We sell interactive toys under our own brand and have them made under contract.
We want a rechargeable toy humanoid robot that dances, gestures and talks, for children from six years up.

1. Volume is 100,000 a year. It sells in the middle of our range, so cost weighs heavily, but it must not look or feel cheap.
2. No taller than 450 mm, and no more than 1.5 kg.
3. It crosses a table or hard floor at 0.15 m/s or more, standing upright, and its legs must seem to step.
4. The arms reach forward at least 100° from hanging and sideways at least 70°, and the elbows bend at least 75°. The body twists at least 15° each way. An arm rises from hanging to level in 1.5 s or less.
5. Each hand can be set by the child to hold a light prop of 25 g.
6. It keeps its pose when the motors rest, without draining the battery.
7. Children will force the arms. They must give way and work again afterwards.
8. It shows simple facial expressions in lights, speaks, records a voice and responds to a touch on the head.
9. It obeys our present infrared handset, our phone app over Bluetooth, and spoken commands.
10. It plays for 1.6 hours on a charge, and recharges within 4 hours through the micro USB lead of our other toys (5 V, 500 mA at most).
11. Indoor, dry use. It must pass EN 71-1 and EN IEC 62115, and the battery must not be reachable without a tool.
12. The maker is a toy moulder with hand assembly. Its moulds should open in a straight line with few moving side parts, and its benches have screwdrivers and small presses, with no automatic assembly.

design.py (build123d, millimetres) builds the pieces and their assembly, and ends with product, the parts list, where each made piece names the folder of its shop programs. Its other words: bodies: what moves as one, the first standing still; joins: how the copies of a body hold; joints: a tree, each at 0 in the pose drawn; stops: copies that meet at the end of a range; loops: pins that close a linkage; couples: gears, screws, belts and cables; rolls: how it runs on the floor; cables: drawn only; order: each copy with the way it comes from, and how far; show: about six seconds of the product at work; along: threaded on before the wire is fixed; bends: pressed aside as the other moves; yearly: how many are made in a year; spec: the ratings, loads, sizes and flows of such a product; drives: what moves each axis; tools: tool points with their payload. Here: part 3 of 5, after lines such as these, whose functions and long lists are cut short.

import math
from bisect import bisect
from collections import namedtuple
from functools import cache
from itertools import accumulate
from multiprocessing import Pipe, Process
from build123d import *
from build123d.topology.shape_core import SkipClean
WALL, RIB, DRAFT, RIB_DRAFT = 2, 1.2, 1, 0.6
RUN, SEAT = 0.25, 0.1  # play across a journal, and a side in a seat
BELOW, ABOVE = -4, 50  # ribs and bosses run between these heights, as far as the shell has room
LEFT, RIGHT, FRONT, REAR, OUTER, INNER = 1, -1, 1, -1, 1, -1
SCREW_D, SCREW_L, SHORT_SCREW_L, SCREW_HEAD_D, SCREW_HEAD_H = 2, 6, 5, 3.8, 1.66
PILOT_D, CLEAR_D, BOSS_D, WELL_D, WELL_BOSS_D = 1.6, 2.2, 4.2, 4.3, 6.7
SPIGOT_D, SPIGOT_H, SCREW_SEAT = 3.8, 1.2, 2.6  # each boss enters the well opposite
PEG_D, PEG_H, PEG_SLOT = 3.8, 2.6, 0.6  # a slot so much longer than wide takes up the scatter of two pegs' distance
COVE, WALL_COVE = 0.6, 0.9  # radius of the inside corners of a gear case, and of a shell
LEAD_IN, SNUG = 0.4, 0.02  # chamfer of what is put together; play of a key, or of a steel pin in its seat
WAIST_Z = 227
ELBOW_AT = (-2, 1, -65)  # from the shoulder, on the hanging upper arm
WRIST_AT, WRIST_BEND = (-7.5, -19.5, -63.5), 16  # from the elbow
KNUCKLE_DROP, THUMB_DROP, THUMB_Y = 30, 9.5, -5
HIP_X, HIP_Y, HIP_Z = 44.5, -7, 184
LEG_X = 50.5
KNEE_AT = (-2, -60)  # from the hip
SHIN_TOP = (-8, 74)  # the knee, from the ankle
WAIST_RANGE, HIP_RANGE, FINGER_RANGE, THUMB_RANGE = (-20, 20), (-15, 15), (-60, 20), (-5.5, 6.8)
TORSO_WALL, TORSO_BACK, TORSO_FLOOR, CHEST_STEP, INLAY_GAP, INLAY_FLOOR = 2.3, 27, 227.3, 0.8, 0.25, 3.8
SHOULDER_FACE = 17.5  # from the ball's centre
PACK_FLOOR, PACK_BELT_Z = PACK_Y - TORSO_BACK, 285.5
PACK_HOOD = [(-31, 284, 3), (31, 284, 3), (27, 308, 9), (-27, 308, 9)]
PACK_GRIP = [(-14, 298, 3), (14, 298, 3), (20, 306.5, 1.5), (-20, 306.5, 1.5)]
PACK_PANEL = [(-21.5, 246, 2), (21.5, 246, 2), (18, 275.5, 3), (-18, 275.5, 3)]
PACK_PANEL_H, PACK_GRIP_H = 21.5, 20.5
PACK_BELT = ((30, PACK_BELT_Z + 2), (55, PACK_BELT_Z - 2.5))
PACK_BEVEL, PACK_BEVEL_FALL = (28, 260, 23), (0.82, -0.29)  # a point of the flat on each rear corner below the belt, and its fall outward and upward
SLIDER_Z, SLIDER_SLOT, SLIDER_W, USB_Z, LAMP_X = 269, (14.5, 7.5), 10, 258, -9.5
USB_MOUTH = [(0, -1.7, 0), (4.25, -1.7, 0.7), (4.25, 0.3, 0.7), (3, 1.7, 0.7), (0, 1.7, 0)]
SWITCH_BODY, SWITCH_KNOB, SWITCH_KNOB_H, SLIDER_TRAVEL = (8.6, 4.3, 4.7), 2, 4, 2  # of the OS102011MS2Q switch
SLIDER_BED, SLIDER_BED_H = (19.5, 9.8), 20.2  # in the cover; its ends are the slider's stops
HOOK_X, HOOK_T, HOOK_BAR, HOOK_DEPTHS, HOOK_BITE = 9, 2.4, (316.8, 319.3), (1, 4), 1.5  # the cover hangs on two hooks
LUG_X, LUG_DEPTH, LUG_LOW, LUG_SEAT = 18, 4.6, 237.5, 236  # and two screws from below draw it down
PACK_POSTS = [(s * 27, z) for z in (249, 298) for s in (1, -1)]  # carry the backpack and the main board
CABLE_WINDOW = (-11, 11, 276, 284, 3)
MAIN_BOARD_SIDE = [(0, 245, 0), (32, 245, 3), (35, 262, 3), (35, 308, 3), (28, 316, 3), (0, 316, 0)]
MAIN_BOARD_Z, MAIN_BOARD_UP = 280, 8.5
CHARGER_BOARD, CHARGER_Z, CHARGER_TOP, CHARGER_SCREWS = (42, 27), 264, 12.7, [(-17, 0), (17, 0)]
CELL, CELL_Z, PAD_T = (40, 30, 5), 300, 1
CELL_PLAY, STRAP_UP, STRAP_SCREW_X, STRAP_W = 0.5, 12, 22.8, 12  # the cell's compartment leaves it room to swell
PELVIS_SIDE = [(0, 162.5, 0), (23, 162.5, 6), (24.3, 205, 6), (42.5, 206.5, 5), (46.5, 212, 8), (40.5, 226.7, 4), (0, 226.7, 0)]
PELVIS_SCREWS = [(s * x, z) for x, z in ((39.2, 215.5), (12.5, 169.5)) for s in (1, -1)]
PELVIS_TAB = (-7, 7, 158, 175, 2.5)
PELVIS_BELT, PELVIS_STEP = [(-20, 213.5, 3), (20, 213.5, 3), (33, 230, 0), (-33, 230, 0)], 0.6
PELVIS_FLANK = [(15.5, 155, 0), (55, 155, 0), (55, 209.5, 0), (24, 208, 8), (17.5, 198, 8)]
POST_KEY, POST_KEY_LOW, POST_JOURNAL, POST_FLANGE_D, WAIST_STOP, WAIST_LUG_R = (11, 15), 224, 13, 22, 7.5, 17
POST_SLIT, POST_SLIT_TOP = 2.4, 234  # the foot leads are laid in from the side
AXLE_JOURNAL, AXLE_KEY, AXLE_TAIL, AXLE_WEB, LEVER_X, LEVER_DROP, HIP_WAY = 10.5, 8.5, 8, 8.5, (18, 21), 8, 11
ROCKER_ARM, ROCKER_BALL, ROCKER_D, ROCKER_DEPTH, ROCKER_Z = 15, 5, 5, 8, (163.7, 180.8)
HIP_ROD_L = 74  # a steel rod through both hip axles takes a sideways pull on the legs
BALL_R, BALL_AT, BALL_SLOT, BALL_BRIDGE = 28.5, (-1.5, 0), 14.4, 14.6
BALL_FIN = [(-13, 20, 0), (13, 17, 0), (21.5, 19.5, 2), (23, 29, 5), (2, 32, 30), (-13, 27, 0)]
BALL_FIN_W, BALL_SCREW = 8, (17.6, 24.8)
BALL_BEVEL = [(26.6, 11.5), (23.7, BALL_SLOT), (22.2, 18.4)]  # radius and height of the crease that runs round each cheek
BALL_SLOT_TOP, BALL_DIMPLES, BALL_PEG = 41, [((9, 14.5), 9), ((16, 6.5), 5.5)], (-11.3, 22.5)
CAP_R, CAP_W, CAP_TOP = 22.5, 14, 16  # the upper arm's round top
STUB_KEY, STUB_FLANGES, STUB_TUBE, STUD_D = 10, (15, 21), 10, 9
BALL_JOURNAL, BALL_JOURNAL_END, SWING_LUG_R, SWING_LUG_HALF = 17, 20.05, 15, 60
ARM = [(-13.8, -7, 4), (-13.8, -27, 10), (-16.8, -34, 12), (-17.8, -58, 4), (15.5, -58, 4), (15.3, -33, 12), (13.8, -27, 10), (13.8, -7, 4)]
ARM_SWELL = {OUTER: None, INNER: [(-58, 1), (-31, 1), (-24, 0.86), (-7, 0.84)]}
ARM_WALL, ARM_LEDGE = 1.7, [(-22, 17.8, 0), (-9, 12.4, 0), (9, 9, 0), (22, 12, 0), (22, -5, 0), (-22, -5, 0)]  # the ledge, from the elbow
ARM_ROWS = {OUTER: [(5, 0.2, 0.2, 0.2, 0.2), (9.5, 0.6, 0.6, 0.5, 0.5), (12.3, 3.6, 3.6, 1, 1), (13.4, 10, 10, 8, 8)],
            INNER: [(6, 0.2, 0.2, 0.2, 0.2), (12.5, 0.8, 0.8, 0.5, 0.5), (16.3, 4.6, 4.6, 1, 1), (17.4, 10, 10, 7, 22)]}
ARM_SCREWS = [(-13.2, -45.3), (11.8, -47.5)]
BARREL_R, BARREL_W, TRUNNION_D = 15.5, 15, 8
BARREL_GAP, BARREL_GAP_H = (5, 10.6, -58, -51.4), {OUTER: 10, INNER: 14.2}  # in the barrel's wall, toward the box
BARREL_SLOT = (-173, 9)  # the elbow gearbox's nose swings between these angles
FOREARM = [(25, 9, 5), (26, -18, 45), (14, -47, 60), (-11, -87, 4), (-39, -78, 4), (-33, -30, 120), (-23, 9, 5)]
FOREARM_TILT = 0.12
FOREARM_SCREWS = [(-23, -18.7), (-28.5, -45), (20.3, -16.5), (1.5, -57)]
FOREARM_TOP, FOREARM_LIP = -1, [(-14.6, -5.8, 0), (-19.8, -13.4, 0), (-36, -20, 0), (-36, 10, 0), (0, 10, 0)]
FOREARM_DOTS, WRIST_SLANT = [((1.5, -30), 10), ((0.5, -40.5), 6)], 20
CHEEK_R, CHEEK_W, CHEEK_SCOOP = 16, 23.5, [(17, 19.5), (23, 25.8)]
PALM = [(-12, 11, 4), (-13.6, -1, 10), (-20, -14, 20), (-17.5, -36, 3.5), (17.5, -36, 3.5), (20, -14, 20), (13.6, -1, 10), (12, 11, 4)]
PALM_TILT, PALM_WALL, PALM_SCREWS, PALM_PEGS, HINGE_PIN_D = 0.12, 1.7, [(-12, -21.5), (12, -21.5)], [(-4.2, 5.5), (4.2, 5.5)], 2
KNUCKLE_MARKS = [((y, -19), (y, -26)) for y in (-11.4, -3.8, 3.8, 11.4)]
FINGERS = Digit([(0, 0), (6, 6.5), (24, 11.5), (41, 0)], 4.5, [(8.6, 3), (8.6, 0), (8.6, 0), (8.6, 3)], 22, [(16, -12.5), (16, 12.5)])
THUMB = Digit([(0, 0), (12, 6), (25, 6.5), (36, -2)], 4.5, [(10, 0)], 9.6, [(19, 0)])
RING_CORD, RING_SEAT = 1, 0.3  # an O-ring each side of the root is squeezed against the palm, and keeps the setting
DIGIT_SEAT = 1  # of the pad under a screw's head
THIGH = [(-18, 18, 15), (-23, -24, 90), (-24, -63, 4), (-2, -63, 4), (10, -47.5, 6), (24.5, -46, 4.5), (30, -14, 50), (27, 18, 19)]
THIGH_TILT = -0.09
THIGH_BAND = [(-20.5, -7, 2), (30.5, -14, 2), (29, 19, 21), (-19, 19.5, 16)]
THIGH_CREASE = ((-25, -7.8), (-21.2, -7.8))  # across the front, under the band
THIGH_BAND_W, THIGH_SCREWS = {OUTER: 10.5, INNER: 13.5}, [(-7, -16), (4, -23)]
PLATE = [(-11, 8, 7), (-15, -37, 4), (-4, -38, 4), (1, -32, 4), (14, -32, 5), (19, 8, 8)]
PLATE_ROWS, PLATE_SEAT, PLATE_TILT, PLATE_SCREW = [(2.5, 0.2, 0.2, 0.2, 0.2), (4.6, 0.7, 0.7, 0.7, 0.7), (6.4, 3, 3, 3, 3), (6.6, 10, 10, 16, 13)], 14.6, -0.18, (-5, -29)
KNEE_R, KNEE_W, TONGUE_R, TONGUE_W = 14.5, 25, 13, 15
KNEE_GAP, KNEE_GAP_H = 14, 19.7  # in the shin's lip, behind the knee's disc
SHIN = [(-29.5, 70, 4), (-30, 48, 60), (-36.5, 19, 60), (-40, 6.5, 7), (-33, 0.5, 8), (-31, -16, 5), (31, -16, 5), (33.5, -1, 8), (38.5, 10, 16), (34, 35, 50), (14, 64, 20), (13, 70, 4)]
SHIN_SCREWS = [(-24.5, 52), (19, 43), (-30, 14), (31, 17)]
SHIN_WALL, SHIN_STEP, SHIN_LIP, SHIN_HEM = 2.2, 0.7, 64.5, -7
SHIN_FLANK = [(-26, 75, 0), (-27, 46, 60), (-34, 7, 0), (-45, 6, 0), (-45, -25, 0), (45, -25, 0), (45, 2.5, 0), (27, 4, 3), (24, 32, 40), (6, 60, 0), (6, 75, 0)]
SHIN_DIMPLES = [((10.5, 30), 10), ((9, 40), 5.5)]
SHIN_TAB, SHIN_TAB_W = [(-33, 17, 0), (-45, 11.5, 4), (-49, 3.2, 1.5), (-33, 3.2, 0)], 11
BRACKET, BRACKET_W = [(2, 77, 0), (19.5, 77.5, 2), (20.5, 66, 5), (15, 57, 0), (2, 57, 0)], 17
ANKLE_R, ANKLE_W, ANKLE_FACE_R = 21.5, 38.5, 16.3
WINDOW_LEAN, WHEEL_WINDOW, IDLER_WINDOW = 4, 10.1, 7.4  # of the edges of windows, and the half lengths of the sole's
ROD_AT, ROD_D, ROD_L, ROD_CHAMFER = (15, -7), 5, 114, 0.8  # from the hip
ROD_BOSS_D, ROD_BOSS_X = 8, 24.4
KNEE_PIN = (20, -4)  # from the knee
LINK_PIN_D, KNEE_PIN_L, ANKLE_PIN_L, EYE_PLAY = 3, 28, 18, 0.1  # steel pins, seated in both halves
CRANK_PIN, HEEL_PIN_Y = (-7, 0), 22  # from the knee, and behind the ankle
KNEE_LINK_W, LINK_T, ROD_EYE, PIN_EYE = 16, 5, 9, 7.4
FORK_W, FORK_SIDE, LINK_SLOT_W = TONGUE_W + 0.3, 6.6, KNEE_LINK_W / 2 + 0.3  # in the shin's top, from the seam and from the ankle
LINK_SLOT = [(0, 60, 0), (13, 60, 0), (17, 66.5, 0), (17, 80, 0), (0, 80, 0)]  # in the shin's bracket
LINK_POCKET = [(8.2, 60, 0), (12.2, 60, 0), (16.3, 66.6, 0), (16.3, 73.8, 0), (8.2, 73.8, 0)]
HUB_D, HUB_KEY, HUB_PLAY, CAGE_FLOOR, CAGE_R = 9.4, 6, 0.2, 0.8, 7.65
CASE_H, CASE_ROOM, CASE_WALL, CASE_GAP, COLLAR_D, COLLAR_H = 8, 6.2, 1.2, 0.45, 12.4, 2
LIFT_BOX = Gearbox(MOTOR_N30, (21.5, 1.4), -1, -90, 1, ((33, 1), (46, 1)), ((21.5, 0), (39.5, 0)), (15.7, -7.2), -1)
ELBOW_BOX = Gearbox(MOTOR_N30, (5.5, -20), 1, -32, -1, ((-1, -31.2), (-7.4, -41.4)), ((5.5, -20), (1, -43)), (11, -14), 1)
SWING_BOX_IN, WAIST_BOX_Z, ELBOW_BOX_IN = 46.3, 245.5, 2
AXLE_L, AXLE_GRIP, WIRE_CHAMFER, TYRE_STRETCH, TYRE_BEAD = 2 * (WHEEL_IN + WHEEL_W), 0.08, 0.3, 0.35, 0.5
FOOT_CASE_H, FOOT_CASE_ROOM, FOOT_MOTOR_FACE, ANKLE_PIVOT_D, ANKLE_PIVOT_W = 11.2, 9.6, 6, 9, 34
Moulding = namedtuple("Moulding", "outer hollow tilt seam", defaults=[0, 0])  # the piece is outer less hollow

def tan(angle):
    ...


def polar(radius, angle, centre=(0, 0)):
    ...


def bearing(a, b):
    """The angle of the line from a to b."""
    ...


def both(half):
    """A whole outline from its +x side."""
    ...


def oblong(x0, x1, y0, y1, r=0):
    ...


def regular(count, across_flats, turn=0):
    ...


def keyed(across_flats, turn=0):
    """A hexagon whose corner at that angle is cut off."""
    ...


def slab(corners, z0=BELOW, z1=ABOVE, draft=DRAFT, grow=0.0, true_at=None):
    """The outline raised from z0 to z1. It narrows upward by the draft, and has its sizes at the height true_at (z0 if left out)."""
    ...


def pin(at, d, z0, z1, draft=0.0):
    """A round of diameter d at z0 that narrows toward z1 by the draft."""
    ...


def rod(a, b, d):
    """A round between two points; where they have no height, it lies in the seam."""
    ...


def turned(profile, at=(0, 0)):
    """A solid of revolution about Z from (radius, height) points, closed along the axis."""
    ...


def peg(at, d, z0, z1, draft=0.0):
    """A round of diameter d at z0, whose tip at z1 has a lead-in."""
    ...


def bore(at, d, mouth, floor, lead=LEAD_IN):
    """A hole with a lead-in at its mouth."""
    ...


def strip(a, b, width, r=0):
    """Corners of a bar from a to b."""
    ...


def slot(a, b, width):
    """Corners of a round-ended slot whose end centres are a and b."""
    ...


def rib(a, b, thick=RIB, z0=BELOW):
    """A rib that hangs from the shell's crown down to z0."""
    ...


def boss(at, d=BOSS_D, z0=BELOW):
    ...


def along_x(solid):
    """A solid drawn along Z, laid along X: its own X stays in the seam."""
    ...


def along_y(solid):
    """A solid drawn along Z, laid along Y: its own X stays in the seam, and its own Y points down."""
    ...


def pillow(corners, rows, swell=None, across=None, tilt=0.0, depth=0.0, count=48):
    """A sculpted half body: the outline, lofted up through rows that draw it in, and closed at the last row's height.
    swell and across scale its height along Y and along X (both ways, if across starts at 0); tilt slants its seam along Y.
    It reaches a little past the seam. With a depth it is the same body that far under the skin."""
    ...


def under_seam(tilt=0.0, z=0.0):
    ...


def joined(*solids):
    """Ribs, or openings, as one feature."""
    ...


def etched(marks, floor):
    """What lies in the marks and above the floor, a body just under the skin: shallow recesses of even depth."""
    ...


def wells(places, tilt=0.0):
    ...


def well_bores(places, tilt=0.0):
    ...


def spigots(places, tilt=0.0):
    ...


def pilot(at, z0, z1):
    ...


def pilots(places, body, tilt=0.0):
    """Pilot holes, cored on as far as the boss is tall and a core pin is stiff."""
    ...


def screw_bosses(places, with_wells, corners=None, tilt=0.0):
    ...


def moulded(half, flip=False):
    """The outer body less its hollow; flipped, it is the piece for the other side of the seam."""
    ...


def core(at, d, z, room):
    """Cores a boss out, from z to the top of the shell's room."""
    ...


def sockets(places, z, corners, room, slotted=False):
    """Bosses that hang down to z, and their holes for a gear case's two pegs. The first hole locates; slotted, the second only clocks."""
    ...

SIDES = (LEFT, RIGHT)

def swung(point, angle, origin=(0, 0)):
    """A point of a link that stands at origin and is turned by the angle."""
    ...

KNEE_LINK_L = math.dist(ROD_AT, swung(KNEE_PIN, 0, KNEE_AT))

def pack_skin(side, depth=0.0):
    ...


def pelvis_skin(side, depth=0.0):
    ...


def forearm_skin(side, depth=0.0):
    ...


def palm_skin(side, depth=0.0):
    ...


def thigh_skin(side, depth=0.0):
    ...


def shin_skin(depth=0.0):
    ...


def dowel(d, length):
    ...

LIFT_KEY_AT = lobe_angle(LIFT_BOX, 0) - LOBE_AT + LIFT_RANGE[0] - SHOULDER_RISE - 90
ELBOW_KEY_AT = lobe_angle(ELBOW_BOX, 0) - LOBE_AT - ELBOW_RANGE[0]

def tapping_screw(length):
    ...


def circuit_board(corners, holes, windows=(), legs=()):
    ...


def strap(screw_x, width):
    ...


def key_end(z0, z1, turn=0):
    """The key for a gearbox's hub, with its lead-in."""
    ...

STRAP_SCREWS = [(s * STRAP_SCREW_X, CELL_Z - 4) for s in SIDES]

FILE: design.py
def pack_recesses(grow):
    """The hood's recess, which deepens upward, the grip in it, the panel of switch and socket, and the bevels."""
    hood = slab(PACK_HOOD, 15, ABOVE, -20, grow, true_at=27).cut(Pos(0, PACK_BELT_Z, 0) * under_seam(-0.16, 28 - grow))
    corner = slab([(PACK_BELT[0][0] - 8, 225, 0), (PACK_BELT[1][0], 225, 0), (*PACK_BELT[1], 0), (*polar(-3, bearing(*PACK_BELT), PACK_BELT[0]), 0)], 0, ABOVE, -DRAFT, grow, true_at=20)
    bevel = corner.split(Plane(PACK_BEVEL, z_dir=(*PACK_BEVEL_FALL, 1)).offset(-grow))
    return [hood, slab(PACK_GRIP, PACK_GRIP_H - grow, ABOVE, -20, grow, true_at=PACK_GRIP_H + 1), slab(PACK_PANEL, PACK_PANEL_H - grow, ABOVE, -15, grow, true_at=PACK_PANEL_H), bevel, bevel.mirror(Plane.YZ)]


def hook_notch():
    """Through both hooks of the cover, for the base's bars."""
    return slab(oblong(-HOOK_X - 3, 70, HOOK_BAR[0] - 1, HOOK_BAR[1] + SEAT), -HOOK_DEPTHS[1] - SEAT, SEAT - HOOK_DEPTHS[0], 0)


def lug_holes(side):
    """From below: wells in the base, and pilots in the cover's lugs."""
    well = [(WELL_D / 2, 210), (WELL_D / 2, LUG_SEAT), (CLEAR_D / 2, LUG_SEAT), (CLEAR_D / 2, LUG_LOW + 1)]
    profile = well if side == FRONT else [(PILOT_D / 2, 210), (PILOT_D / 2, LUG_LOW + 6.5)]
    return [Pos(s * LUG_X, 0, side * LUG_DEPTH) * along_y(turned(profile)) for s in SIDES]


@cache
def pack_half(side):
    skin, base, (bar_low, bar_top), (near, far) = pack_skin(side), side == FRONT, HOOK_BAR, HOOK_DEPTHS
    across = lambda x, width, y0, y1: [oblong(s * x - width / 2, s * x + width / 2, y0, y1) for s in SIDES]
    hooks, lugs = (lambda top: across(HOOK_X, HOOK_T, bar_top - HOOK_BITE, top)), (lambda low: across(LUG_X, BOSS_D + 0.2, low, LUG_LOW + 5.4))
    with BuildPart() as outer:
        add(skin)
        add(etched([slab(slot(*((s * x, z) for x, z in PACK_BELT), 2), draft=-DRAFT, true_at=0) for s in SIDES], pack_skin(side, 0.6)), mode=Mode.SUBTRACT)
        if base:
            windows = [slab(window, far, ABOVE, -RIB_DRAFT) for window in across(HOOK_X, HOOK_T + 0.5, bar_low - 0.5, bar_top + 0.5)]  # form the backs of the bars
            add(joined(under_seam(), slab(oblong(-60, 60, 220, 340), PACK_FLOOR, ABOVE + 1, 0), *windows), mode=Mode.SUBTRACT)
        else:
            add(joined(under_seam(), *pack_recesses(0)), mode=Mode.SUBTRACT)
            add([slab(corners, -LUG_DEPTH - 3, 0.5, -RIB_DRAFT, true_at=0) for corners in hooks(bar_top + 4) + lugs(LUG_LOW)])
    posts, (w, h), (bed_w, bed_h) = [(x, CHARGER_Z + z) for x, z in CHARGER_SCREWS], SLIDER_SLOT, SLIDER_BED
    with BuildPart() as ribs:
        if base:
            add([slab(oblong(-60, 60, 220, 340), PACK_FLOOR - WALL, ABOVE + 1, 0), *(boss(at, BOSS_D, MAIN_BOARD_UP) for at in PACK_POSTS)])
            cheeks = [corners for s in SIDES for corners in across(HOOK_X + s * (HOOK_T / 2 + 1.05), 1.7, bar_low, 335)]
            add([slab(corners, near, ABOVE, -RIB_DRAFT) for corners in cheeks + across(HOOK_X, HOOK_T + 2, bar_low + 0.1, bar_top)])
            add([slab(pad, BELOW, ABOVE, -RIB_DRAFT, true_at=0) for pad in across(LUG_X, WELL_BOSS_D + 0.5, 228, LUG_LOW)])
        else:
            add([*pack_recesses(WALL), *(boss(at, BOSS_D, CHARGER_TOP) for at in posts)])
            side_x, (low, top) = CELL[0] / 2 + CELL_PLAY + RIB / 2, (CELL_Z + way * (CELL[1] / 2 + CELL_PLAY + RIB / 2) for way in (-1, 1))
            walls = [((s * side_x, CELL_Z - 11), (s * side_x, CELL_Z + 11)) for s in SIDES] + [((-15, z), (15, z)) for z in (low, top)]  # the cell's compartment
            add([*(rib(a, b, z0=STRAP_UP) for a, b in walls), *(boss(at, BOSS_D, STRAP_UP) for at in STRAP_SCREWS)])
            add([slab(corners, BELOW, ABOVE, -RIB_DRAFT, 0.05, true_at=0) for corners in hooks(335) + lugs(228)])
    with BuildPart() as openings:
        add(lug_holes(side))
        if base:
            add([slab(oblong(*CABLE_WINDOW), 12, ABOVE), *(pilot(at, MAIN_BOARD_UP - 1, PACK_FLOOR + 1) for at in PACK_POSTS)])
        else:
            add([hook_notch(), *(pilot(at, 10, PACK_PANEL_H - 1.3) for at in posts), *(pilot(at, STRAP_UP - 1, STRAP_UP + 7.5) for at in STRAP_SCREWS)])
            add([slab(oblong(-w / 2, w / 2, SLIDER_Z - h / 2, SLIDER_Z + h / 2, 1.2), 15, ABOVE, 0), slab(oblong(-bed_w / 2, bed_w / 2, SLIDER_Z - bed_h / 2, SLIDER_Z + bed_h / 2, 0.8), 15, SLIDER_BED_H, 0)])
            add([pin((LAMP_X, USB_Z), 3.2, 15, ABOVE), slab(oblong(-4.4, 4.4, USB_Z - 1.85, USB_Z + 1.85, 0.7), 15, PACK_PANEL_H - 0.7, 0), Pos(0, USB_Z) * slab(both(USB_MOUTH), 15, ABOVE, 0)])
    with BuildPart() as hollow:
        add(pack_skin(side, WALL))
        add(ribs, mode=Mode.SUBTRACT)
        add(openings)
    return Moulding(outer.part, hollow.part)


def make_backpack_base():
    return moulded(pack_half(FRONT))


def make_backpack_cover():
    return moulded(pack_half(REAR), flip=True)


SLIDER_X = (SLIDER_SLOT[0] - SLIDER_W) / 2 - SEAT  # on the charger board, switched off
SWITCH_AT = (SLIDER_X - SLIDER_TRAVEL / 2, SLIDER_Z - CHARGER_Z)


def make_slider():
    """Drawn from the charger board's face: a ribbed knob on a flange that runs in the cover's bed."""
    half, h, low, top = SLIDER_W / 2, SLIDER_SLOT[1], SWITCH_BODY[2] + SEAT, PACK_PANEL_H - CHARGER_TOP + 2.5
    flange = oblong(SLIDER_TRAVEL - SLIDER_BED[0] / 2 - SLIDER_X, SLIDER_BED[0] / 2 - SLIDER_X, 0.2 - SLIDER_BED[1] / 2, SLIDER_BED[1] / 2 - 0.2, 1)
    with BuildPart() as slider:
        add([slab(flange, low, SLIDER_BED_H - CHARGER_TOP - 0.15, 0), slab(oblong(-half, half, 0.15 - h / 2, h / 2 - 0.15, 1.3), low + 0.5, top, true_at=top - 4)])
        add([rod((x, -2.6, top - 0.1), (x, 2.6, top - 0.1), 1.2) for x in (-2.4, 0, 2.4)])
        add(slab(oblong(-SWITCH_KNOB / 2 - SEAT, SWITCH_KNOB / 2 + SEAT, -2.2, 2.2), 0, top - 0.95, RIB_DRAFT, true_at=top - 0.95), mode=Mode.SUBTRACT)
    return slider.part


def make_slide_switch():
    with BuildPart() as switch:
        Box(*SWITCH_BODY, align=(Align.CENTER, Align.CENTER, Align.MIN))
        with Locations((0, 0, SWITCH_BODY[2])):
            Box(SWITCH_KNOB + SLIDER_TRAVEL, SWITCH_KNOB + 0.1, 4, mode=Mode.SUBTRACT)
    return switch.part


def make_switch_knob():
    with BuildPart() as knob:
        add(slab(oblong(-SWITCH_KNOB / 2, SWITCH_KNOB / 2, -SWITCH_KNOB / 2, SWITCH_KNOB / 2), SWITCH_BODY[2] - 1.95, SWITCH_BODY[2] + SWITCH_KNOB_H, 0))
    return knob.part


def make_cell():
    with BuildPart() as cell:
        Box(*CELL)
        fillet(cell.edges().filter_by(Axis.X), 1.5)
    return cell.part


def make_cell_pad():
    with BuildPart() as pad:
        Box(26, 8, PAD_T)
    return pad.part


def make_cell_strap():
    return strap(STRAP_SCREW_X, STRAP_W)


MAIN_BOARD_OUTLINE = [(x, z - MAIN_BOARD_Z, r) for x, z, r in both(MAIN_BOARD_SIDE)]
MAIN_BOARD_HOLES = [(x, z - MAIN_BOARD_Z) for x, z in PACK_POSTS]
MAIN_BOARD_WINDOW = [(x, z - MAIN_BOARD_Z, r) for x, z, r in oblong(*CABLE_WINDOW)]
CHARGER_OUTLINE = oblong(-CHARGER_BOARD[0] / 2, CHARGER_BOARD[0] / 2, -CHARGER_BOARD[1] / 2, CHARGER_BOARD[1] / 2, 2)


def make_main_board():
    return circuit_board(MAIN_BOARD_OUTLINE, MAIN_BOARD_HOLES, [MAIN_BOARD_WINDOW])


def make_charger_board():
    return circuit_board(CHARGER_OUTLINE, CHARGER_SCREWS, legs=[(SWITCH_AT[0] + s * 4.1, SWITCH_AT[1]) for s in SIDES])  # for the switch's frame


# ================================================================ pelvis
def post_key(grow):
    """The waist post's rhombic key, seen from above; it is widest on the pelvis's seam."""
    x, y = POST_KEY
    return [(x + grow, 0, 0), (0, y + grow, 0), (-x - grow, 0, 0), (0, -y - grow, 0)]


@cache
def pelvis_half(side):
    skin, rear = pelvis_skin(side), side == REAR
    with BuildPart() as outer:
        add(skin)
        marks = [slab(corners, 9, draft=-DRAFT, true_at=20) for corners in (PELVIS_BELT, *([(s * x, z, r) for x, z, r in PELVIS_FLANK] for s in (1, -1)))]
        add([] if rear else etched(marks, pelvis_skin(side, PELVIS_STEP)), mode=Mode.SUBTRACT)
        add(slab(oblong(*PELVIS_TAB), 0).intersect(pelvis_skin(side, -0.8)).solids())
        add([under_seam(), *wells(PELVIS_SCREWS * rear)], mode=Mode.SUBTRACT)
        add([on_link_rod(s * 20, s * ROD_BOSS_X, ROD_BOSS_D, DRAFT) for s in SIDES] if rear else spigots(PELVIS_SCREWS))
    with BuildPart() as ribs:
        add(screw_bosses(PELVIS_SCREWS, rear, both(PELVIS_SIDE)))
        add([rib((-14, POST_KEY_LOW - 2.6), (14, POST_KEY_LOW - 2.6)), rib((-AXLE_WEB, ROCKER_Z[1] - 1.1), (AXLE_WEB, ROCKER_Z[1] - 1.1), 2.2)])
        add([rib((s * AXLE_WEB, HIP_Z - 5.4), (s * AXLE_WEB, HIP_Z + 6.5), 2) for s in SIDES])  # carry the hip axles' tails
        add(slab(oblong(-5.5, 5.5, 160, ROCKER_Z[0] + 2.6), BELOW, ABOVE, -RIB_DRAFT, true_at=0))  # the rocker's foot bearing
        add([slab(oblong(s * 18.8, s * 30, HIP_Z + ROD_AT[1] - 4.5, HIP_Z + ROD_AT[1] + 4.5), ROD_AT[0] - 4.5, ABOVE, -RIB_DRAFT) for s in SIDES if rear])  # seats of the link rod
    with BuildPart() as openings:
        add(well_bores(PELVIS_SCREWS) if rear else pilots(PELVIS_SCREWS, skin))
        add([rod((s * 18, HIP_Z + up), (s * 30, HIP_Z + up), d) for s in SIDES for up, d in ((0, AXLE_JOURNAL + RUN), (HIP_WAY, 3))])
        add([rod((s * (AXLE_WEB - 2), HIP_Z), (s * (AXLE_WEB + 2), HIP_Z), AXLE_TAIL + 0.2) for s in SIDES])
        add(rod((0, ROCKER_Z[0] - 0.1), (0, ROCKER_Z[1] + 1), ROCKER_D + 0.2))
        add([along_y(slab(post_key(SEAT), POST_KEY_LOW - 0.5, WAIST_Z + 2, 0)), along_y(slab(regular(4, 14), POST_KEY_LOW - 5, POST_KEY_LOW - 1, 0))])
        add([on_link_rod(-30, 30)] if rear else [])
    with BuildPart() as hollow:
        add(pelvis_skin(side, WALL))
        add(ribs, mode=Mode.SUBTRACT)
        add(openings)
    return Moulding(outer.part, hollow.part)


def on_link_rod(x0, x1, d=ROD_D - AXLE_GRIP, draft=0.0):
    """A round on the link rod's axis, in the pelvis's rear half; its bore, if no diameter is given."""
    return along_x(pin((HIP_Z + ROD_AT[1], ROD_AT[0]), d, x0, x1, draft))


def make_pelvis_front():
    return moulded(pelvis_half(FRONT))


def make_pelvis_rear():
    return moulded(pelvis_half(REAR), flip=True)


POST_TOP = WAIST_BOX_Z + CASE_H + COLLAR_H
POST_CORES = [[(3.8, POST_KEY_LOW - 10), (3.6, 232), (1.8, 234.5)], [(1.7, 234.5), (1.95, POST_TOP + 6)]]


def make_waist_post():
    """Keyed in the pelvis; the torso stands on the key's top and turns on the journal."""
    low, top, floor = POST_KEY_LOW - 1.7, TORSO_FLOOR - 0.05, TORSO_FLOOR + WALL + 0.3
    with BuildPart() as post:
        add(Pos(0, HIP_Y) * slab(post_key(0), POST_KEY_LOW - 1, WAIST_Z + 1, 0))
        add(Pos(0, HIP_Y) * slab(post_key(3), low, POST_KEY_LOW, 0))
        add(along_y(slab([(-15, -low - 0.2, 0), (0, -low, 0), (15, -low - 0.2, 0), (15, 0.2 - top, 0), (0, -top, 0), (-15, 0.2 - top, 0)], -30, 30, 0)), mode=Mode.INTERSECT)  # draft
        add(turned([(POST_JOURNAL / 2, TORSO_FLOOR - 0.5), (POST_JOURNAL / 2, floor), (POST_FLANGE_D / 2, floor), (POST_FLANGE_D / 2, floor + 1.5), (5.5, floor + 1.7), (5.5, WAIST_BOX_Z - CASE_H - COLLAR_H - 0.6)]))
        add(slab([(s * (WAIST_STOP / math.cos(math.radians(WAIST_RANGE[1])) - r * tan(WAIST_RANGE[1])), -r, 0) for s, r in ((1, 6), (1, WAIST_LUG_R), (-1, WAIST_LUG_R), (-1, 6))], floor, floor + 2, 0))  # stop lug
        add(key_end(232, POST_TOP, 180))
        add([turned(profile) for profile in POST_CORES], mode=Mode.SUBTRACT)
        add(along_x(slab(oblong(-POST_SLIT / 2, POST_SLIT / 2, low - 1, POST_SLIT_TOP), 0, 20, -DRAFT)), mode=Mode.SUBTRACT)
    return post.part


def axle_bore():
    """It runs on the hip rod at its floor, and opens by its draft."""
    mouth, floor = AXLE_WEB - 1.5, HIP_ROD_L / 2 + SEAT
    return pin((0, 0), ROD_D + EYE_PLAY + 2 * (floor - mouth + 1) * tan(0.55), mouth - 1, floor, 0.55)


def make_hip_axle():
    """Along Z from the robot's middle: a tail in the pelvis's web, a forked lever for the rocker, the journal, and the key that the thigh is screwed to."""
    (inside, cheek), gap, prong = LEVER_X, ROCKER_BALL / 2 + 0.12, 4
    fork = [(gap, -2), (gap + prong - 0.6, -2), (gap + prong, -LEVER_DROP - 1.3), (gap, -LEVER_DROP - 2.4)]
    with BuildPart() as axle:
        add([pin((0, 0), AXLE_JOURNAL + 3.5, inside, cheek), slab(oblong(-gap - prong - 0.2, gap + prong + 0.2, -LEVER_DROP - 2.7, 0, 1), inside, cheek, 0)])
        add([pin((0, 0), AXLE_JOURNAL + 0.05, inside + 1, 24.6, RIB_DRAFT), pin((0, 0), AXLE_TAIL + 0.2, inside + 1, AXLE_WEB - 1.5, 0.55)])
        add([slab([(s * x, y, 0) for x, y in fork], ROCKER_ARM - 1.8, inside + 1, -RIB_DRAFT) for s in (1, -1)])
        add([slab(regular(6, AXLE_KEY), 24, HIP_X - 0.5, RIB_DRAFT), peg((0, 0), SPIGOT_D, HIP_X - 1, HIP_X + SPIGOT_H)])
        add([axle_bore(), pilot((0, 0), HIP_X - 8, HIP_X + 2)], mode=Mode.SUBTRACT)
    return axle.part


def make_hip_rocker():
    """A ribbed cross: its upright runs in the pelvis, and its ball ends lie in the forks of the hip axles. It carries both legs when the robot is held flat."""
    low, top = (z - HIP_Z + LEVER_DROP for z in ROCKER_Z)
    bars = [slot((4.8 - ROCKER_ARM, 0), (ROCKER_ARM - 4.8, 0), 3), oblong(-1.4, 1.4, low + 2.8, top - 2.6, 0.5)]
    with BuildPart() as rocker:
        add([rod((0, low), (0, top), ROCKER_D), rod((-ROCKER_ARM, 0), (ROCKER_ARM, 0), ROCKER_BALL - 0.6)])
        add([half for bar in bars for ribbed in [slab(bar, 0, ROCKER_DEPTH / 2)] for half in (ribbed, ribbed.mirror(Plane.XY))])
        with Locations((-ROCKER_ARM, 0), (ROCKER_ARM, 0)):
            Sphere(ROCKER_BALL / 2, rotation=(0, 90, 0))
    return rocker.part

# ================================================================ arms
def dome(r, at=(0, 0)):
    """A little more than the upper half of a ball."""
    return Pos(*at) * Solid.make_sphere(r, angle1=-4, angle2=90)


def ball_face(grow):
    return slab(oblong(-40, -SHOULDER_FACE, -40, 40), draft=-RIB_DRAFT, grow=grow, true_at=0)

@cache
def ball_half(side):
    """X runs outward along the swing axis; the torso's bore round the journal keeps the halves shut. The stud on the lift axis keys the upper arm's gearbox to the ball."""
    rear, screw = side == REAR, [BALL_SCREW]
    with BuildPart() as outer:
        add(dome(BALL_R, BALL_AT))
        add(pin(BALL_AT, 2 * BALL_R + 2, BALL_BEVEL[0][1], BALL_BEVEL[-1][1]).cut(turned(BALL_BEVEL, BALL_AT)), mode=Mode.SUBTRACT)
        add(slab(BALL_FIN, -1, BALL_FIN_W - 2))
        add(slab(BALL_FIN, BALL_FIN_W - 2, BALL_FIN_W, 35, -(BALL_FIN_W - 1) * tan(DRAFT)))
        add(ball_face(0), mode=Mode.SUBTRACT)
        add(rod((1 - SHOULDER_FACE, 0), (-BALL_JOURNAL_END, 0), BALL_JOURNAL))
        add(under_seam(), mode=Mode.SUBTRACT)
        add(etched([pin(at, d, 5, 35, -DRAFT) for at, d in BALL_DIMPLES], dome(BALL_R - 0.4, BALL_AT)), mode=Mode.SUBTRACT)
        add(wells(screw) if rear else [*spigots(screw), pin(BALL_PEG, 2.4, -2.6, 1)], mode=Mode.SUBTRACT if rear else Mode.ADD)
    with BuildPart() as hollow:
        add([dome(BALL_R - WALL, BALL_AT), slab(BALL_FIN, BELOW, BALL_FIN_W - WALL - 0.6, grow=-WALL)])
        add([ball_face(WALL), boss(BALL_PEG, 4.6), *screw_bosses(screw, rear), rib(BALL_SCREW, polar(6, 25, BALL_SCREW), 5)], mode=Mode.SUBTRACT)
        add(slab([(0, 0, 0), (*polar(40, BALL_SLOT_TOP), 0), (40, -40, 0), (-BALL_BRIDGE, -40, 0), (-BALL_BRIDGE, -8.5, 0)], BELOW, BALL_SLOT, true_at=BALL_SLOT))
        add([boss((0, 0), STUD_D + 1.6, BALL_SLOT - 0.1), pin((0, 0), STUD_D - 0.05, CASE_H + COLLAR_H + 0.3, 20, -RIB_DRAFT), slab(keyed(HUB_KEY, LIFT_KEY_AT), 0.3, 12, -0.5, true_at=CASE_H)], mode=Mode.SUBTRACT)
        add(pin((0, 0), 3.4, BELOW, BALL_R - WALL - 0.3, RIB_DRAFT))
        add(along_x(slab(keyed(STUB_KEY + SNUG), -22, -SHOULDER_FACE + WALL + 1, 0)))
        add([*well_bores(screw), pin(BALL_PEG, 2.5, BELOW, 2.9)] if rear else [pilot(BALL_SCREW, -2, 6)])
    return Moulding(outer.part, hollow.part)


def make_left_ball_front():
    return moulded(ball_half(FRONT))


def make_left_ball_rear():
    return moulded(ball_half(REAR), flip=True)


def make_right_ball_front():
    return moulded(ball_half(FRONT), flip=True)


def make_right_ball_rear():
    return moulded(ball_half(REAR))


@cache
def upper_arm_half(side):
    """From the lift axis down: the round top, the box that holds the lift gearbox, and the elbow's barrel."""
    inner, elbow = side == INNER, ELBOW_AT[1:]
    width = BARREL_W + side * ELBOW_AT[0]  # of this half of the barrel
    box_face = CASE_H + side * (ELBOW_AT[0] - ELBOW_BOX_IN)  # of the elbow gearbox
    skin = pillow(ARM, ARM_ROWS[side], ARM_SWELL[side])
    ledge = [(elbow[0] + y, elbow[1] + z, r) for y, z, r in ARM_LEDGE]
    cheeks = lambda grow: [slab(oblong(s * (CAP_W - grow), s * 30, -30, 30), draft=-RIB_DRAFT, true_at=0) for s in (1, -1)]
    with BuildPart() as top:
        add(along_x(slab([(-13, -1, 0), (13.8, -1, 0), (13.8, 13.8, 13), (-13, 13.8, 0)], -20, 20, 0)) if inner else dome(CAP_R))
        add([*cheeks(0), slab(oblong(-30, 30, CAP_TOP, 30), draft=-DRAFT, true_at=0)], mode=Mode.SUBTRACT)
    with BuildPart() as top_room:
        add(slab(oblong(-20, 20, -3.5, 20), BELOW, 20, true_at=13) if inner else dome(CAP_R - ARM_WALL))  # open toward the stub, for the harness
        add(cheeks(ARM_WALL), mode=Mode.SUBTRACT)
    with BuildPart() as outer:
        add(skin)
        add([slab(ledge, draft=-DRAFT, true_at=0), pin(elbow, 2 * CHEEK_R + 1, width - 0.3, ABOVE, -DRAFT)], mode=Mode.SUBTRACT)
        add(joined(top.part, pin(elbow, 2 * BARREL_R, -1, width, DRAFT), pin(elbow, TRUNNION_D, 5, width + 5, 0.55)))
        add([under_seam(), *wells(ARM_SCREWS * inner)], mode=Mode.SUBTRACT)
        add([] if inner else spigots(ARM_SCREWS))
    pegs, flank = [-u for u, _ in LIFT_BOX.pegs], CASE_H + SEAT + 0.8
    with BuildPart() as rooms:
        add([top_room.part, pin(elbow, 2 * (BARREL_R - ARM_WALL), -2, width - ARM_WALL, DRAFT)])
        add(slab(oblong(-CAP_W + ARM_WALL + 0.5, CAP_W - ARM_WALL - 0.5, -14, 0), -2, 12.6 if inner else 10.5))
        add([slab(oblong(-7, 7, elbow[1] + 8, elbow[1] + 22), -2, width - 4), *([slab(oblong(-8.5, 8.5, -51.7, -44), -2, 14.2)] if inner else [])])
    with BuildPart() as ribs:
        add([*screw_bosses(ARM_SCREWS, inner, ARM), *(rib((y, z), (y, z - 7), 3.4) for y, z in ARM_SCREWS)])
        add([rib((s * flank, u - 3), (s * flank, u + 3)) for s in SIDES for u in pegs])
        add([Pos(*elbow) * solid for solid in (pin((0, 0), STUD_D, box_face + COLLAR_H + 0.2, width, -RIB_DRAFT), slab(keyed(HUB_KEY, ELBOW_KEY_AT), 0.2, width, -0.5, true_at=box_face))])
    with BuildPart() as openings:
        add([pin(elbow, 3.2, BELOW, width + 3.4, RIB_DRAFT), slab(oblong(*BARREL_GAP), BELOW, BARREL_GAP_H[side], true_at=0)])
        sweep = [polar(22, angle, elbow) for angle in (BARREL_SLOT[0] + (BARREL_SLOT[1] - BARREL_SLOT[0]) * k / 5 for k in range(6))]
        add(slab([(*p, 0) for p in sweep] + [(*polar(6.5, angle, elbow), 0) for angle in (BARREL_SLOT[1], -40, -90, -140, BARREL_SLOT[0])], BELOW, box_face + (2.4 if inner else 3.4)))
        add([rod((-20, 0), (20, 0), STUD_D + RUN).cut(slab(oblong(-9, 9, -9, 9), -9, 9, 0)), *(rod((-11, u), (11, u), PEG_D + SEAT) for u in pegs)])
        add(well_bores(ARM_SCREWS) if inner else pilots(ARM_SCREWS, skin))
    with BuildPart() as hollow:
        add(pillow(ARM, ARM_ROWS[side], ARM_SWELL[side], depth=ARM_WALL))
        add([slab(ledge, draft=-DRAFT, grow=ARM_WALL, true_at=0), pin(elbow, 2 * CHEEK_R + 1 + 2 * ARM_WALL, width - 0.3 - ARM_WALL, ABOVE, -DRAFT)], mode=Mode.SUBTRACT)
        add(rooms)
        add(ribs, mode=Mode.SUBTRACT)
        add(openings)
    return Moulding(outer.part, hollow.part)


def forearm_top(grow):
    return slab(oblong(-45, 45, FOREARM_TOP, 30), -12, draft=-DRAFT, grow=grow, true_at=0)


def cheek_scoop(grow):
    (r0, z0), (r1, z1) = CHEEK_SCOOP
    return turned([(r0 + 0.4 * grow, z0 - grow), (r1 + 1.4 * grow, z1), (r1 + 1.4 * grow + 0.5, 40)])


def elbow_fork():
    """The room for the upper arm's barrel. Its edge leans, so that the mould can shut off along it."""
    return pin((0, 0), 2 * (BARREL_R + 0.8), BARREL_W + 0.3, -12, -WINDOW_LEAN)


@cache
def forearm_half(side):
    """From the elbow's axis: a cheek on the upper arm's trunnion, and an open cuff round the palm."""
    skin, inner, tilt = forearm_skin(side), side == INNER, side * FOREARM_TILT
    wrist = Pos(*WRIST_AT[1:], side * WRIST_AT[0]) * Rot(0, 0, -WRIST_BEND)
    cuff = wrist * Rot(-side * WRIST_SLANT, 0, 0) * slab(oblong(-40, 40, -40, 0), -30, 40, 0)
    with BuildPart() as outer:
        add(skin)
        add([] if inner else etched([pin(at, d, 10, 40, -DRAFT) for at, d in FOREARM_DOTS], forearm_skin(side, 0.5)), mode=Mode.SUBTRACT)
        add(joined(forearm_top(0), cheek_scoop(0), under_seam(tilt), *(wells(FOREARM_SCREWS, tilt) if inner else [cuff])), mode=Mode.SUBTRACT)
        face = [(13, CHEEK_W), (10.6, CHEEK_W), (10.2, CHEEK_W - 0.6), (6.6, CHEEK_W - 0.6), (6.2, CHEEK_W + 0.2), (5, CHEEK_W + 0.7)]
        add([turned([(CHEEK_R, 13.5), (CHEEK_R - 0.2, CHEEK_W - 3), *face]), *([] if inner else spigots(FOREARM_SCREWS, tilt))])
    box_face, fork = CASE_H - side * ELBOW_BOX_IN, BARREL_W + 0.3
    with BuildPart() as room:
        add(forearm_skin(side, WALL))
        add(joined(forearm_top(WALL), cheek_scoop(WALL), slab(FOREARM_LIP, -12, ABOVE, -DRAFT, WALL, true_at=0)), mode=Mode.SUBTRACT)
    seats, seat_holes = sockets(ELBOW_BOX.pegs, box_face + 0.05, FOREARM, room.part)
    palm_pegs = [swung(at, -WRIST_BEND, WRIST_AT[1:]) for at in PALM_PEGS]
    with BuildPart() as ribs:
        add([*screw_bosses(FOREARM_SCREWS, inner, FOREARM, tilt), *seats, boss((0, 0), TRUNNION_D + 3.2, fork)])
        add([pin(at, PEG_D, side * WRIST_AT[0] + 5, ABOVE, -RIB_DRAFT) for at in palm_pegs])
    with BuildPart() as openings:
        add([elbow_fork(), slab(FOREARM_LIP, -12, fork, true_at=fork), *seat_holes, pin((0, 0), TRUNNION_D + RUN, 10, CHEEK_W - 2.8, RIB_DRAFT)])
        add(slab([(0, 0, 0), (-4, -20, 0), (12, -22, 0), (18.8, -11, 0), (17, -2.6, 0)], -12, box_face + 0.4))  # the gearbox's way out
        add([core((-19.5, -8.5), 3.6, 10, forearm_skin(side, WALL)), *([cuff] if inner else [])])
        add(well_bores(FOREARM_SCREWS, tilt) if inner else pilots(FOREARM_SCREWS, skin, tilt))
    with BuildPart() as hollow:
        add([room.part, turned([(CHEEK_R - WALL, 10), (CHEEK_R - WALL - 0.2, CHEEK_W - 4), (12, CHEEK_W - 2.3)])])
        add(ribs, mode=Mode.SUBTRACT)
        add(openings)
    return Moulding(outer.part, hollow.part, tilt)


@cache
def palm_half(side):
    """From the wrist: the root is pegged in the forearm, and the two hinge pins lie in the seam."""
    skin, inner, tilt = palm_skin(side), side == INNER, side * PALM_TILT
    on_seam = lambda y, drop: (y, -drop, -tilt * drop)
    with BuildPart() as outer:
        add(skin)
        add([] if inner else etched([slab(slot(a, b, 4.6), 0, draft=-DRAFT) for a, b in KNUCKLE_MARKS], palm_skin(side, 0.4)), mode=Mode.SUBTRACT)
        add(joined(under_seam(tilt), *(pin(at, PEG_D + 0.15, 4, ABOVE, -RIB_DRAFT) for at in PALM_PEGS), *wells(PALM_SCREWS * inner, tilt)), mode=Mode.SUBTRACT)
        add([] if inner else spigots(PALM_SCREWS, tilt))
    root, thumb = FINGERS.root / 2 + 0.3, THUMB.root / 2 + 0.4
    with BuildPart() as ribs:
        add(screw_bosses(PALM_SCREWS, inner, PALM, tilt))
        add([rib((s * (root + 0.9), -40), (s * (root + 0.9), 3 - KNUCKLE_DROP), 1.5, -8) for s in SIDES])
        add([rib((s * (root + 1), -KNUCKLE_DROP), (s * 25, -KNUCKLE_DROP), 3.8, -8) for s in SIDES])  # shut the pin in
        bearer = 1.5 if inner else 3.2  # the outer half closes the thumb pin's seat
        add(rib((THUMB_Y + thumb + 0.15 + bearer / 2, -THUMB_DROP - 3), (THUMB_Y + thumb + 0.15 + bearer / 2, 3 - THUMB_DROP), bearer, -8))
        add(slab(oblong(-25, THUMB_Y - thumb - 0.15, -THUMB_DROP - 2.2, 2.2 - THUMB_DROP), -8, ABOVE, -RIB_DRAFT))
    with BuildPart() as openings:
        add(slab(oblong(-root, root, -45, 4.8 - KNUCKLE_DROP), -8, ABOVE if inner else 0.8, RIB_DRAFT, true_at=8 if inner else 0))
        add([slab(oblong(THUMB_Y - thumb, THUMB_Y + thumb, -THUMB_DROP - 7.5, 7.5 - THUMB_DROP, 0.5), 0, ABOVE, RIB_DRAFT, true_at=12)] if inner else [])
        add([rod(on_seam(y - length / 2 - SEAT, drop), on_seam(y + length / 2 + SEAT, drop), HINGE_PIN_D - 0.04) for y, drop, length in HINGE_PINS])
        add(well_bores(PALM_SCREWS, tilt) if inner else pilots(PALM_SCREWS, skin, tilt))
    with BuildPart() as hollow:
        add(palm_skin(side, PALM_WALL))
        add(ribs, mode=Mode.SUBTRACT)
        add(openings)
    return Moulding(outer.part, hollow.part, tilt)


HINGE_PINS = [(0, KNUCKLE_DROP, 28), (THUMB_Y, THUMB_DROP, 14)]


def make_knuckle_pin():
    return dowel(HINGE_PIN_D, HINGE_PINS[0][2])


def make_thumb_pin():
    return dowel(HINGE_PIN_D, HINGE_PINS[1][2])


def digit_line(digit, shorter=0.0):
    """The digit's seam, seen from the side: it starts level, across the pivot."""
    *rest, last, tip = digit.line
    return [(-digit.half, 0), (2, 0), *rest[1:], last, polar(math.dist(last, tip) - shorter, bearing(last, tip), last)]


def digit_section(line, rise, y, taper=1.5):
    """The wire at y between a seam and the same line raised, which is drawn in at both ends."""
    (x0, z0), (x1, z1) = line[0], polar(-taper, bearing(*line[-2:]), line[-1])
    back = [(x0 + taper, z0), *line[1:-1], (x1, z1)]
    return Wire.make_polygon([(x, y, z) for x, z in line] + [(x, y, z + rise) for x, z in reversed(back)])


def hinge_seat(digit):
    ends = [rod((0, way * (digit.root / 2 - RING_SEAT)), (0, way * (digit.root / 2 + 1)), HINGE_PIN_D + 2 * RING_CORD + SEAT) for way in (1, -1)]
    return rod((0, -digit.root / 2), (0, digit.root / 2), HINGE_PIN_D + SEAT).fuse(*ends)


def make_friction_ring():
    with BuildPart() as ring:
        Torus((HINGE_PIN_D + RING_CORD) / 2, RING_CORD / 2)
    return ring.part


def digit_screws(digit):
    """(x, y, height of the screw's seat) in the pad."""
    (x0, z0), (x1, z1) = digit.line[1:3]
    return [(x, y, z0 + (z1 - z0) * (x - x0) / (x1 - x0) - SPIGOT_H - DIGIT_SEAT) for x, y in digit.screws]


def digit_sockets(digit):
    """In the pad, for the back's spigots."""
    return [pin((x, y), SPIGOT_D + 2 * SEAT, seat + DIGIT_SEAT, seat + 4) for x, y, seat in digit_screws(digit)]


def digit_half(digit, side):
    """The back (side 1) or the pad (side -1) of the fingers or the thumb; screwed together they close round the hinge pin."""
    rise, y = side * digit.half, -sum(width for width, _ in digit.fingers) / 2
    bars = []
    for width, shorter in digit.fingers:
        line = digit_line(digit, shorter)[2:]
        stations = [(y - 0.02, 0.6), (y + 1.6, 1), (y + width - 1.6, 1), (y + width + 0.02, 0.6)]
        if len(digit.fingers) == 1:  # no neighbour, so both flanks have draft
            stations = [(y - 0.1, 0.03), *stations, (y + width + 0.1, 0.03)]
        bars.append(Solid.make_loft([digit_section(line, rise * share, at, 1.5 * share) for at, share in stations], ruled=True))
        y += width
    root = digit_line(digit)[:3] + [polar(4, bearing(*digit.line[1:3]), digit.line[1])]
    stations = [(way * (digit.root / 2 - inset), share) for way in (-1, 1) for inset, share in ((0, 0.03), (0.05, 0.7), (0.8, 0.92))[::-way]]
    with BuildPart() as half:
        add([*bars, Solid.make_loft([digit_section(root, rise * share, at, 2.4 * share) for at, share in stations], ruled=True)])
        add([rod((x, -30, z + rise), (x, 30, z + rise), 1.1) for x, z in digit.line[2:3]], mode=Mode.SUBTRACT)  # knuckle
        add(hinge_seat(digit), mode=Mode.SUBTRACT)
        for x, y, seat in digit_screws(digit):
            add([pin((x, y), SPIGOT_D, seat + DIGIT_SEAT, seat + 4)] if side > 0 else [])
            add([pilot((x, y), seat, seat + SHORT_SCREW_L + 0.5)] if side > 0 else [pin((x, y), CLEAR_D, seat - 1, seat + 5), pin((x, y), WELL_D, seat, seat - 8, -DRAFT)], mode=Mode.SUBTRACT)
        add([] if side > 0 else digit_sockets(digit), mode=Mode.SUBTRACT)
    return half.part


def make_finger_back():
    return digit_half(FINGERS, 1)


def make_finger_pad():
    return digit_half(FINGERS, -1)


def make_thumb_back():
    return digit_half(THUMB, 1)


def make_thumb_pad():
    return digit_half(THUMB, -1)


def make_short_screw():
    return tapping_screw(SHORT_SCREW_L)


# ================================================================ legs
def plate_bed(grow):
    return slab(PLATE, 5, ABOVE, -DRAFT, 0.15 + grow, true_at=18).cut(under_seam(PLATE_TILT, PLATE_SEAT - grow))


@cache
def thigh_half(side):
    """From the hip's axis. Its tongue and trunnions lie in the shin's fork."""
    skin, inner, tilt = thigh_skin(side), side == INNER, side * THIGH_TILT
    middle = side * (LEG_X - HIP_X)  # of the knee
    screws, crank = THIGH_SCREWS + [(0, 0)] * (not inner), swung(CRANK_PIN, 0, KNEE_AT)
    tongue = [(*KNEE_AT, 0), (*polar(19, 165, KNEE_AT), 0), (*polar(19, 195, KNEE_AT), 18), (*polar(18, 218, KNEE_AT), 2), (*polar(9, 245, KNEE_AT), 0)]
    # Two ribs keep the knee link's upper eye in line with the slot, until the link rod has entered it
    reach, clear = math.hypot(*ROD_AT), ROD_EYE / 2 + 0.4 + RIB / 2
    lanes = [(reach * math.cos(math.radians(HIP_RANGE[1])) - clear, -5, 5), (reach + clear, -1.5, 5)] * (not inner)
    guides = [rib(*(swung((r, along), bearing((0, 0), ROD_AT)) for along in ends), z0=3) for r, *ends in lanes]
    with BuildPart() as blocks:
        add([slab(THIGH_BAND, -3, THIGH_BAND_W[side] - 1.5), slab(THIGH_BAND, THIGH_BAND_W[side] - 1.5, THIGH_BAND_W[side], 45, -(THIGH_BAND_W[side] + 1.5) * tan(DRAFT))])
        add([pin(KNEE_AT, 2 * TONGUE_R, -8, middle + TONGUE_W + 1, DRAFT), slab(tongue, -8, middle + TONGUE_W - 0.4)])
    with BuildPart() as recesses:
        add([under_seam(tilt), pin(KNEE_AT, 2 * KNEE_R + 1.2, middle + TONGUE_W, ABOVE, -DRAFT), slab(slot(*THIGH_CREASE, 2), -5, ABOVE, -DRAFT, true_at=0)])
        add([] if inner else [plate_bed(0), *wells(screws, tilt), pilot(PLATE_SCREW, 22, 13)])
    with BuildPart() as outer:
        add([skin, blocks.part])
        add(recesses, mode=Mode.SUBTRACT)
        add([pin(KNEE_AT, TRUNNION_D, middle + 10, middle + TONGUE_W + 5, 0.55), *spigots(screws * inner, tilt)])
    with BuildPart() as ribs:
        add(screw_bosses(screws, not inner, THIGH, tilt))
        add([boss(crank, 6, middle + LINK_T / 2 + 0.2), *guides, boss((0, 0), AXLE_KEY + 4.6) if inner else boss(PLATE_SCREW, BOSS_D, 11.8)])
    with BuildPart() as openings:
        add([pin(KNEE_AT, 4.6, middle + 8, middle + TONGUE_W + 3.2, DRAFT), slab(oblong(KNEE_AT[0] - 9.5, KNEE_AT[0] + 6, -80, KNEE_AT[1] - 6), -9, middle + 5)])
        add(slab(oblong(7, 20.5, -56, -43), -9, middle + KNEE_LINK_W / 2 + 0.5))  # the knee link's way out
        if inner:
            arc = lambda radius, angle, swing: [polar(radius, angle + turn) for turn in (-swing, swing)]
            add(slab(regular(6, AXLE_KEY + 0.05), BELOW, 25, -RIB_DRAFT, true_at=HIP_X - 24))
            add([slab(slot(*arc(math.hypot(*ROD_AT), bearing((0, 0), ROD_AT), HIP_RANGE[1] - 1.5), ROD_D + 1.4), 5, ABOVE), slab(slot(*arc(HIP_WAY, 90, 16), 4), 5, ABOVE)])
        add([*(pilots(screws, skin, tilt) if inner else well_bores(screws, tilt)), bore(crank, LINK_PIN_D + SNUG, middle + LINK_T / 2 + 0.2, middle + ANKLE_PIN_L / 2 + SEAT)])
    with BuildPart() as hollow:
        add(thigh_skin(side, WALL))
        add([pin(KNEE_AT, 2 * KNEE_R + 1.2 + 2 * WALL, middle + TONGUE_W - WALL, ABOVE, -DRAFT), *([] if inner else [plate_bed(WALL)])], mode=Mode.SUBTRACT)
        add(joined(pin(KNEE_AT, 2 * TONGUE_R - 3.2, -9, middle + TONGUE_W - WALL - 0.1, DRAFT), slab(tongue, -9, middle + TONGUE_W - WALL - 0.4, grow=-1.6)))
        add(ribs, mode=Mode.SUBTRACT)
        if inner:  # the bosses of the hip and of the screws carry the leg: their roots are rounded
            fillet(hollow.edges(Select.NEW).filter_by_position(Axis.Z, THIGH_BAND_W[INNER], ABOVE), WALL_COVE)
        add(openings)
    return Moulding(outer.part, hollow.part, tilt)


@cache
def thigh_plate():
    seat = PLATE_TILT * PLATE_SCREW[1]
    with BuildPart() as outer:
        add(pillow(PLATE, PLATE_ROWS, tilt=PLATE_TILT, count=40))
        add([under_seam(PLATE_TILT), pin(PLATE_SCREW, WELL_D, seat + 1.7, ABOVE, -DRAFT)], mode=Mode.SUBTRACT)
    with BuildPart() as hollow:
        add(pillow(PLATE, PLATE_ROWS, tilt=PLATE_TILT, depth=1.6, count=40))
        add(boss(PLATE_SCREW, WELL_BOSS_D + 0.4), mode=Mode.SUBTRACT)
        add(pin(PLATE_SCREW, CLEAR_D, 0, seat + 3))
    return Moulding(outer.part, hollow.part, PLATE_TILT)


def shin_ends(grow):
    return [slab(oblong(-50, 50, *span), draft=-RIB_DRAFT, grow=grow, true_at=0) for span in ((SHIN_LIP, 90), (-30, SHIN_HEM))]


def chamfered(corners, top, edge):
    """A slab up from the seam, with a chamfer round its top."""
    return [slab(corners, -1, top - edge), slab(corners, top - edge, top, 45, -(top - edge + 1) * tan(DRAFT))]


@cache
def shin_blank():
    """What the two halves of a shin share, from the ankle's axis: discs over knee and ankle, a bracket for the knee link, and an open hem in the foot."""
    with BuildPart() as blocks:
        add([*chamfered(SHIN_TAB, SHIN_TAB_W, 1.5), *chamfered(BRACKET, BRACKET_W, 4)])
        add(turned([(KNEE_R, 12), (KNEE_R - 0.2, KNEE_W - 3), (11.5, KNEE_W), (8.6, KNEE_W), (7.8, KNEE_W - 0.9), (6.6, KNEE_W - 0.9), (5.8, KNEE_W - 0.2)], SHIN_TOP))
        add(turned([(ANKLE_R, 22), (ANKLE_R - 0.3, 31), (ANKLE_R - 2.2, 35.5), (ANKLE_FACE_R, ANKLE_W), (11.8, ANKLE_W), (10.6, ANKLE_W - 0.9), (9, ANKLE_W - 0.9), (7, ANKLE_W - 0.3)]))
        add(under_seam(), mode=Mode.SUBTRACT)
    with BuildPart() as outer:
        add(shin_skin())
        add(etched([slab(SHIN_FLANK, draft=-DRAFT, true_at=20)], shin_skin(SHIN_STEP)), mode=Mode.SUBTRACT)
        add(etched([pin(SHIN_TOP, 2 * KNEE_R + 9, 16, 40, -DRAFT)], shin_skin(SHIN_STEP + 0.35)), mode=Mode.SUBTRACT)
        add(joined(under_seam(), *shin_ends(0)), mode=Mode.SUBTRACT)
        add(blocks)
    with BuildPart() as rooms:
        add([slab(SHIN_TAB, -2, SHIN_TAB_W - WALL, grow=-WALL), slab(oblong(-38, -30, 6, 11), -2, SHIN_TAB_W - 3)])
        add(slab(strip((SHIN_TOP[0], SHIN_LIP - 3), (SHIN_TOP[0], SHIN_LIP + 2), KNEE_GAP), 12, KNEE_GAP_H))
        add(turned([(KNEE_R - WALL, 10), (KNEE_R - WALL - 0.2, KNEE_W - 4), (10.6, KNEE_W - 2.4)], SHIN_TOP))
        add(turned([(ANKLE_R - WALL, 20), (ANKLE_R - WALL - 0.3, 30.5), (ANKLE_R - 3.9, 34.3), (ANKLE_FACE_R - 0.8, ANKLE_W - 2.5)]))
    with BuildPart() as hollow:
        add(shin_skin(SHIN_WALL))
        add(shin_ends(WALL)[0], mode=Mode.SUBTRACT)
        add(rooms)
    return Moulding(outer.part, hollow.part)


def shin_windows():
    """The fork for the thigh's tongue, the slot for the knee link, and the room under the ankle's disc. Their edges lean, so that the mould can shut off along them."""
    leaning = lambda at, r, top: pin(at, 2 * r, top, BELOW, -WINDOW_LEAN)
    fork = leaning(SHIN_TOP, KNEE_R + 3.7, FORK_W).cut(slab(oblong(FORK_SIDE, 40, 40, 100), -5, 20, -WINDOW_LEAN, true_at=FORK_W))
    return [fork, slab(LINK_SLOT, BELOW, LINK_SLOT_W, WINDOW_LEAN, true_at=LINK_SLOT_W), leaning((0, 0), ANKLE_R + 0.5, 25)]


@cache
def shin_half(side):
    inner, link_pin, fork, eye = side == INNER, swung(KNEE_PIN, 0, SHIN_TOP), FORK_W, LINK_SLOT_W
    with BuildPart() as outer:
        add(shin_blank().outer)
        add(wells(SHIN_SCREWS) if inner else etched([pin(at, d, 10, 40, -DRAFT) for at, d in SHIN_DIMPLES], shin_skin(SHIN_STEP + 0.35)), mode=Mode.SUBTRACT)
        add([] if inner else spigots(SHIN_SCREWS))
    pin_boss = slab([(7.6, link_pin[1] - 2.9, 0), (link_pin[0] + 2.9, link_pin[1] - 2.9, 2.8), (link_pin[0] + 2.9, 74.5, 0), (7.6, 74.5, 0)], eye, BRACKET_W, -RIB_DRAFT)
    with BuildPart() as ribs:
        add([*screw_bosses(SHIN_SCREWS, inner, SHIN), boss(SHIN_TOP, TRUNNION_D + 3.2, fork), boss((0, 0), ANKLE_PIVOT_D + 3.2, 27), pin_boss])
    with BuildPart() as openings:
        add([*shin_windows(), slab(LINK_POCKET, 5, BRACKET_W - 2.8)])
        add(pin_boss, mode=Mode.SUBTRACT)
        add([bore(link_pin, LINK_PIN_D + SNUG, eye, KNEE_PIN_L / 2 + SEAT), pin(SHIN_TOP, TRUNNION_D + 0.15, 10, KNEE_W - 2.8, RIB_DRAFT), pin((0, 0), ANKLE_PIVOT_D + RUN, 26, ANKLE_PIVOT_W + 0.2, RIB_DRAFT)])
        add(well_bores(SHIN_SCREWS) if inner else pilots(SHIN_SCREWS, shin_skin()))
    with BuildPart() as hollow:
        add(shin_blank().hollow)
        add(ribs, mode=Mode.SUBTRACT)
        add(openings)
    return Moulding(outer.part, hollow.part)


def link(path, eyes, bar=3.6):
    """A flat link along X, drawn about its middle; eyes are (x, pin, outside, width)."""
    with BuildPart() as half:
        add([slab(slot(a, b, bar), 0, width / 2) for a, b, width in path] + [pin((x, 0), d, 0, width / 2, DRAFT) for x, _, d, width in eyes])
        add([bore((x, 0), d + EYE_PLAY, width / 2, -1, d / 8) for x, d, _, width in eyes], mode=Mode.SUBTRACT)
    with BuildPart() as piece:
        add([half.part, half.part.mirror(Plane.XY)])
    return piece.part

def make_knee_link():
    end, bow = KNEE_LINK_L, -3.2
    path = [((0, 0), (end - 18, bow), LINK_T + 2), ((end - 18, bow), (end - 10, bow + 0.8), KNEE_LINK_W - 0.4), ((end - 10, bow + 0.8), (end, 1.5), KNEE_LINK_W - 0.2)]
    return link(path, [(0, ROD_D, ROD_EYE, LINK_T + 2.4), (end, LINK_PIN_D, PIN_EYE, KNEE_LINK_W)])
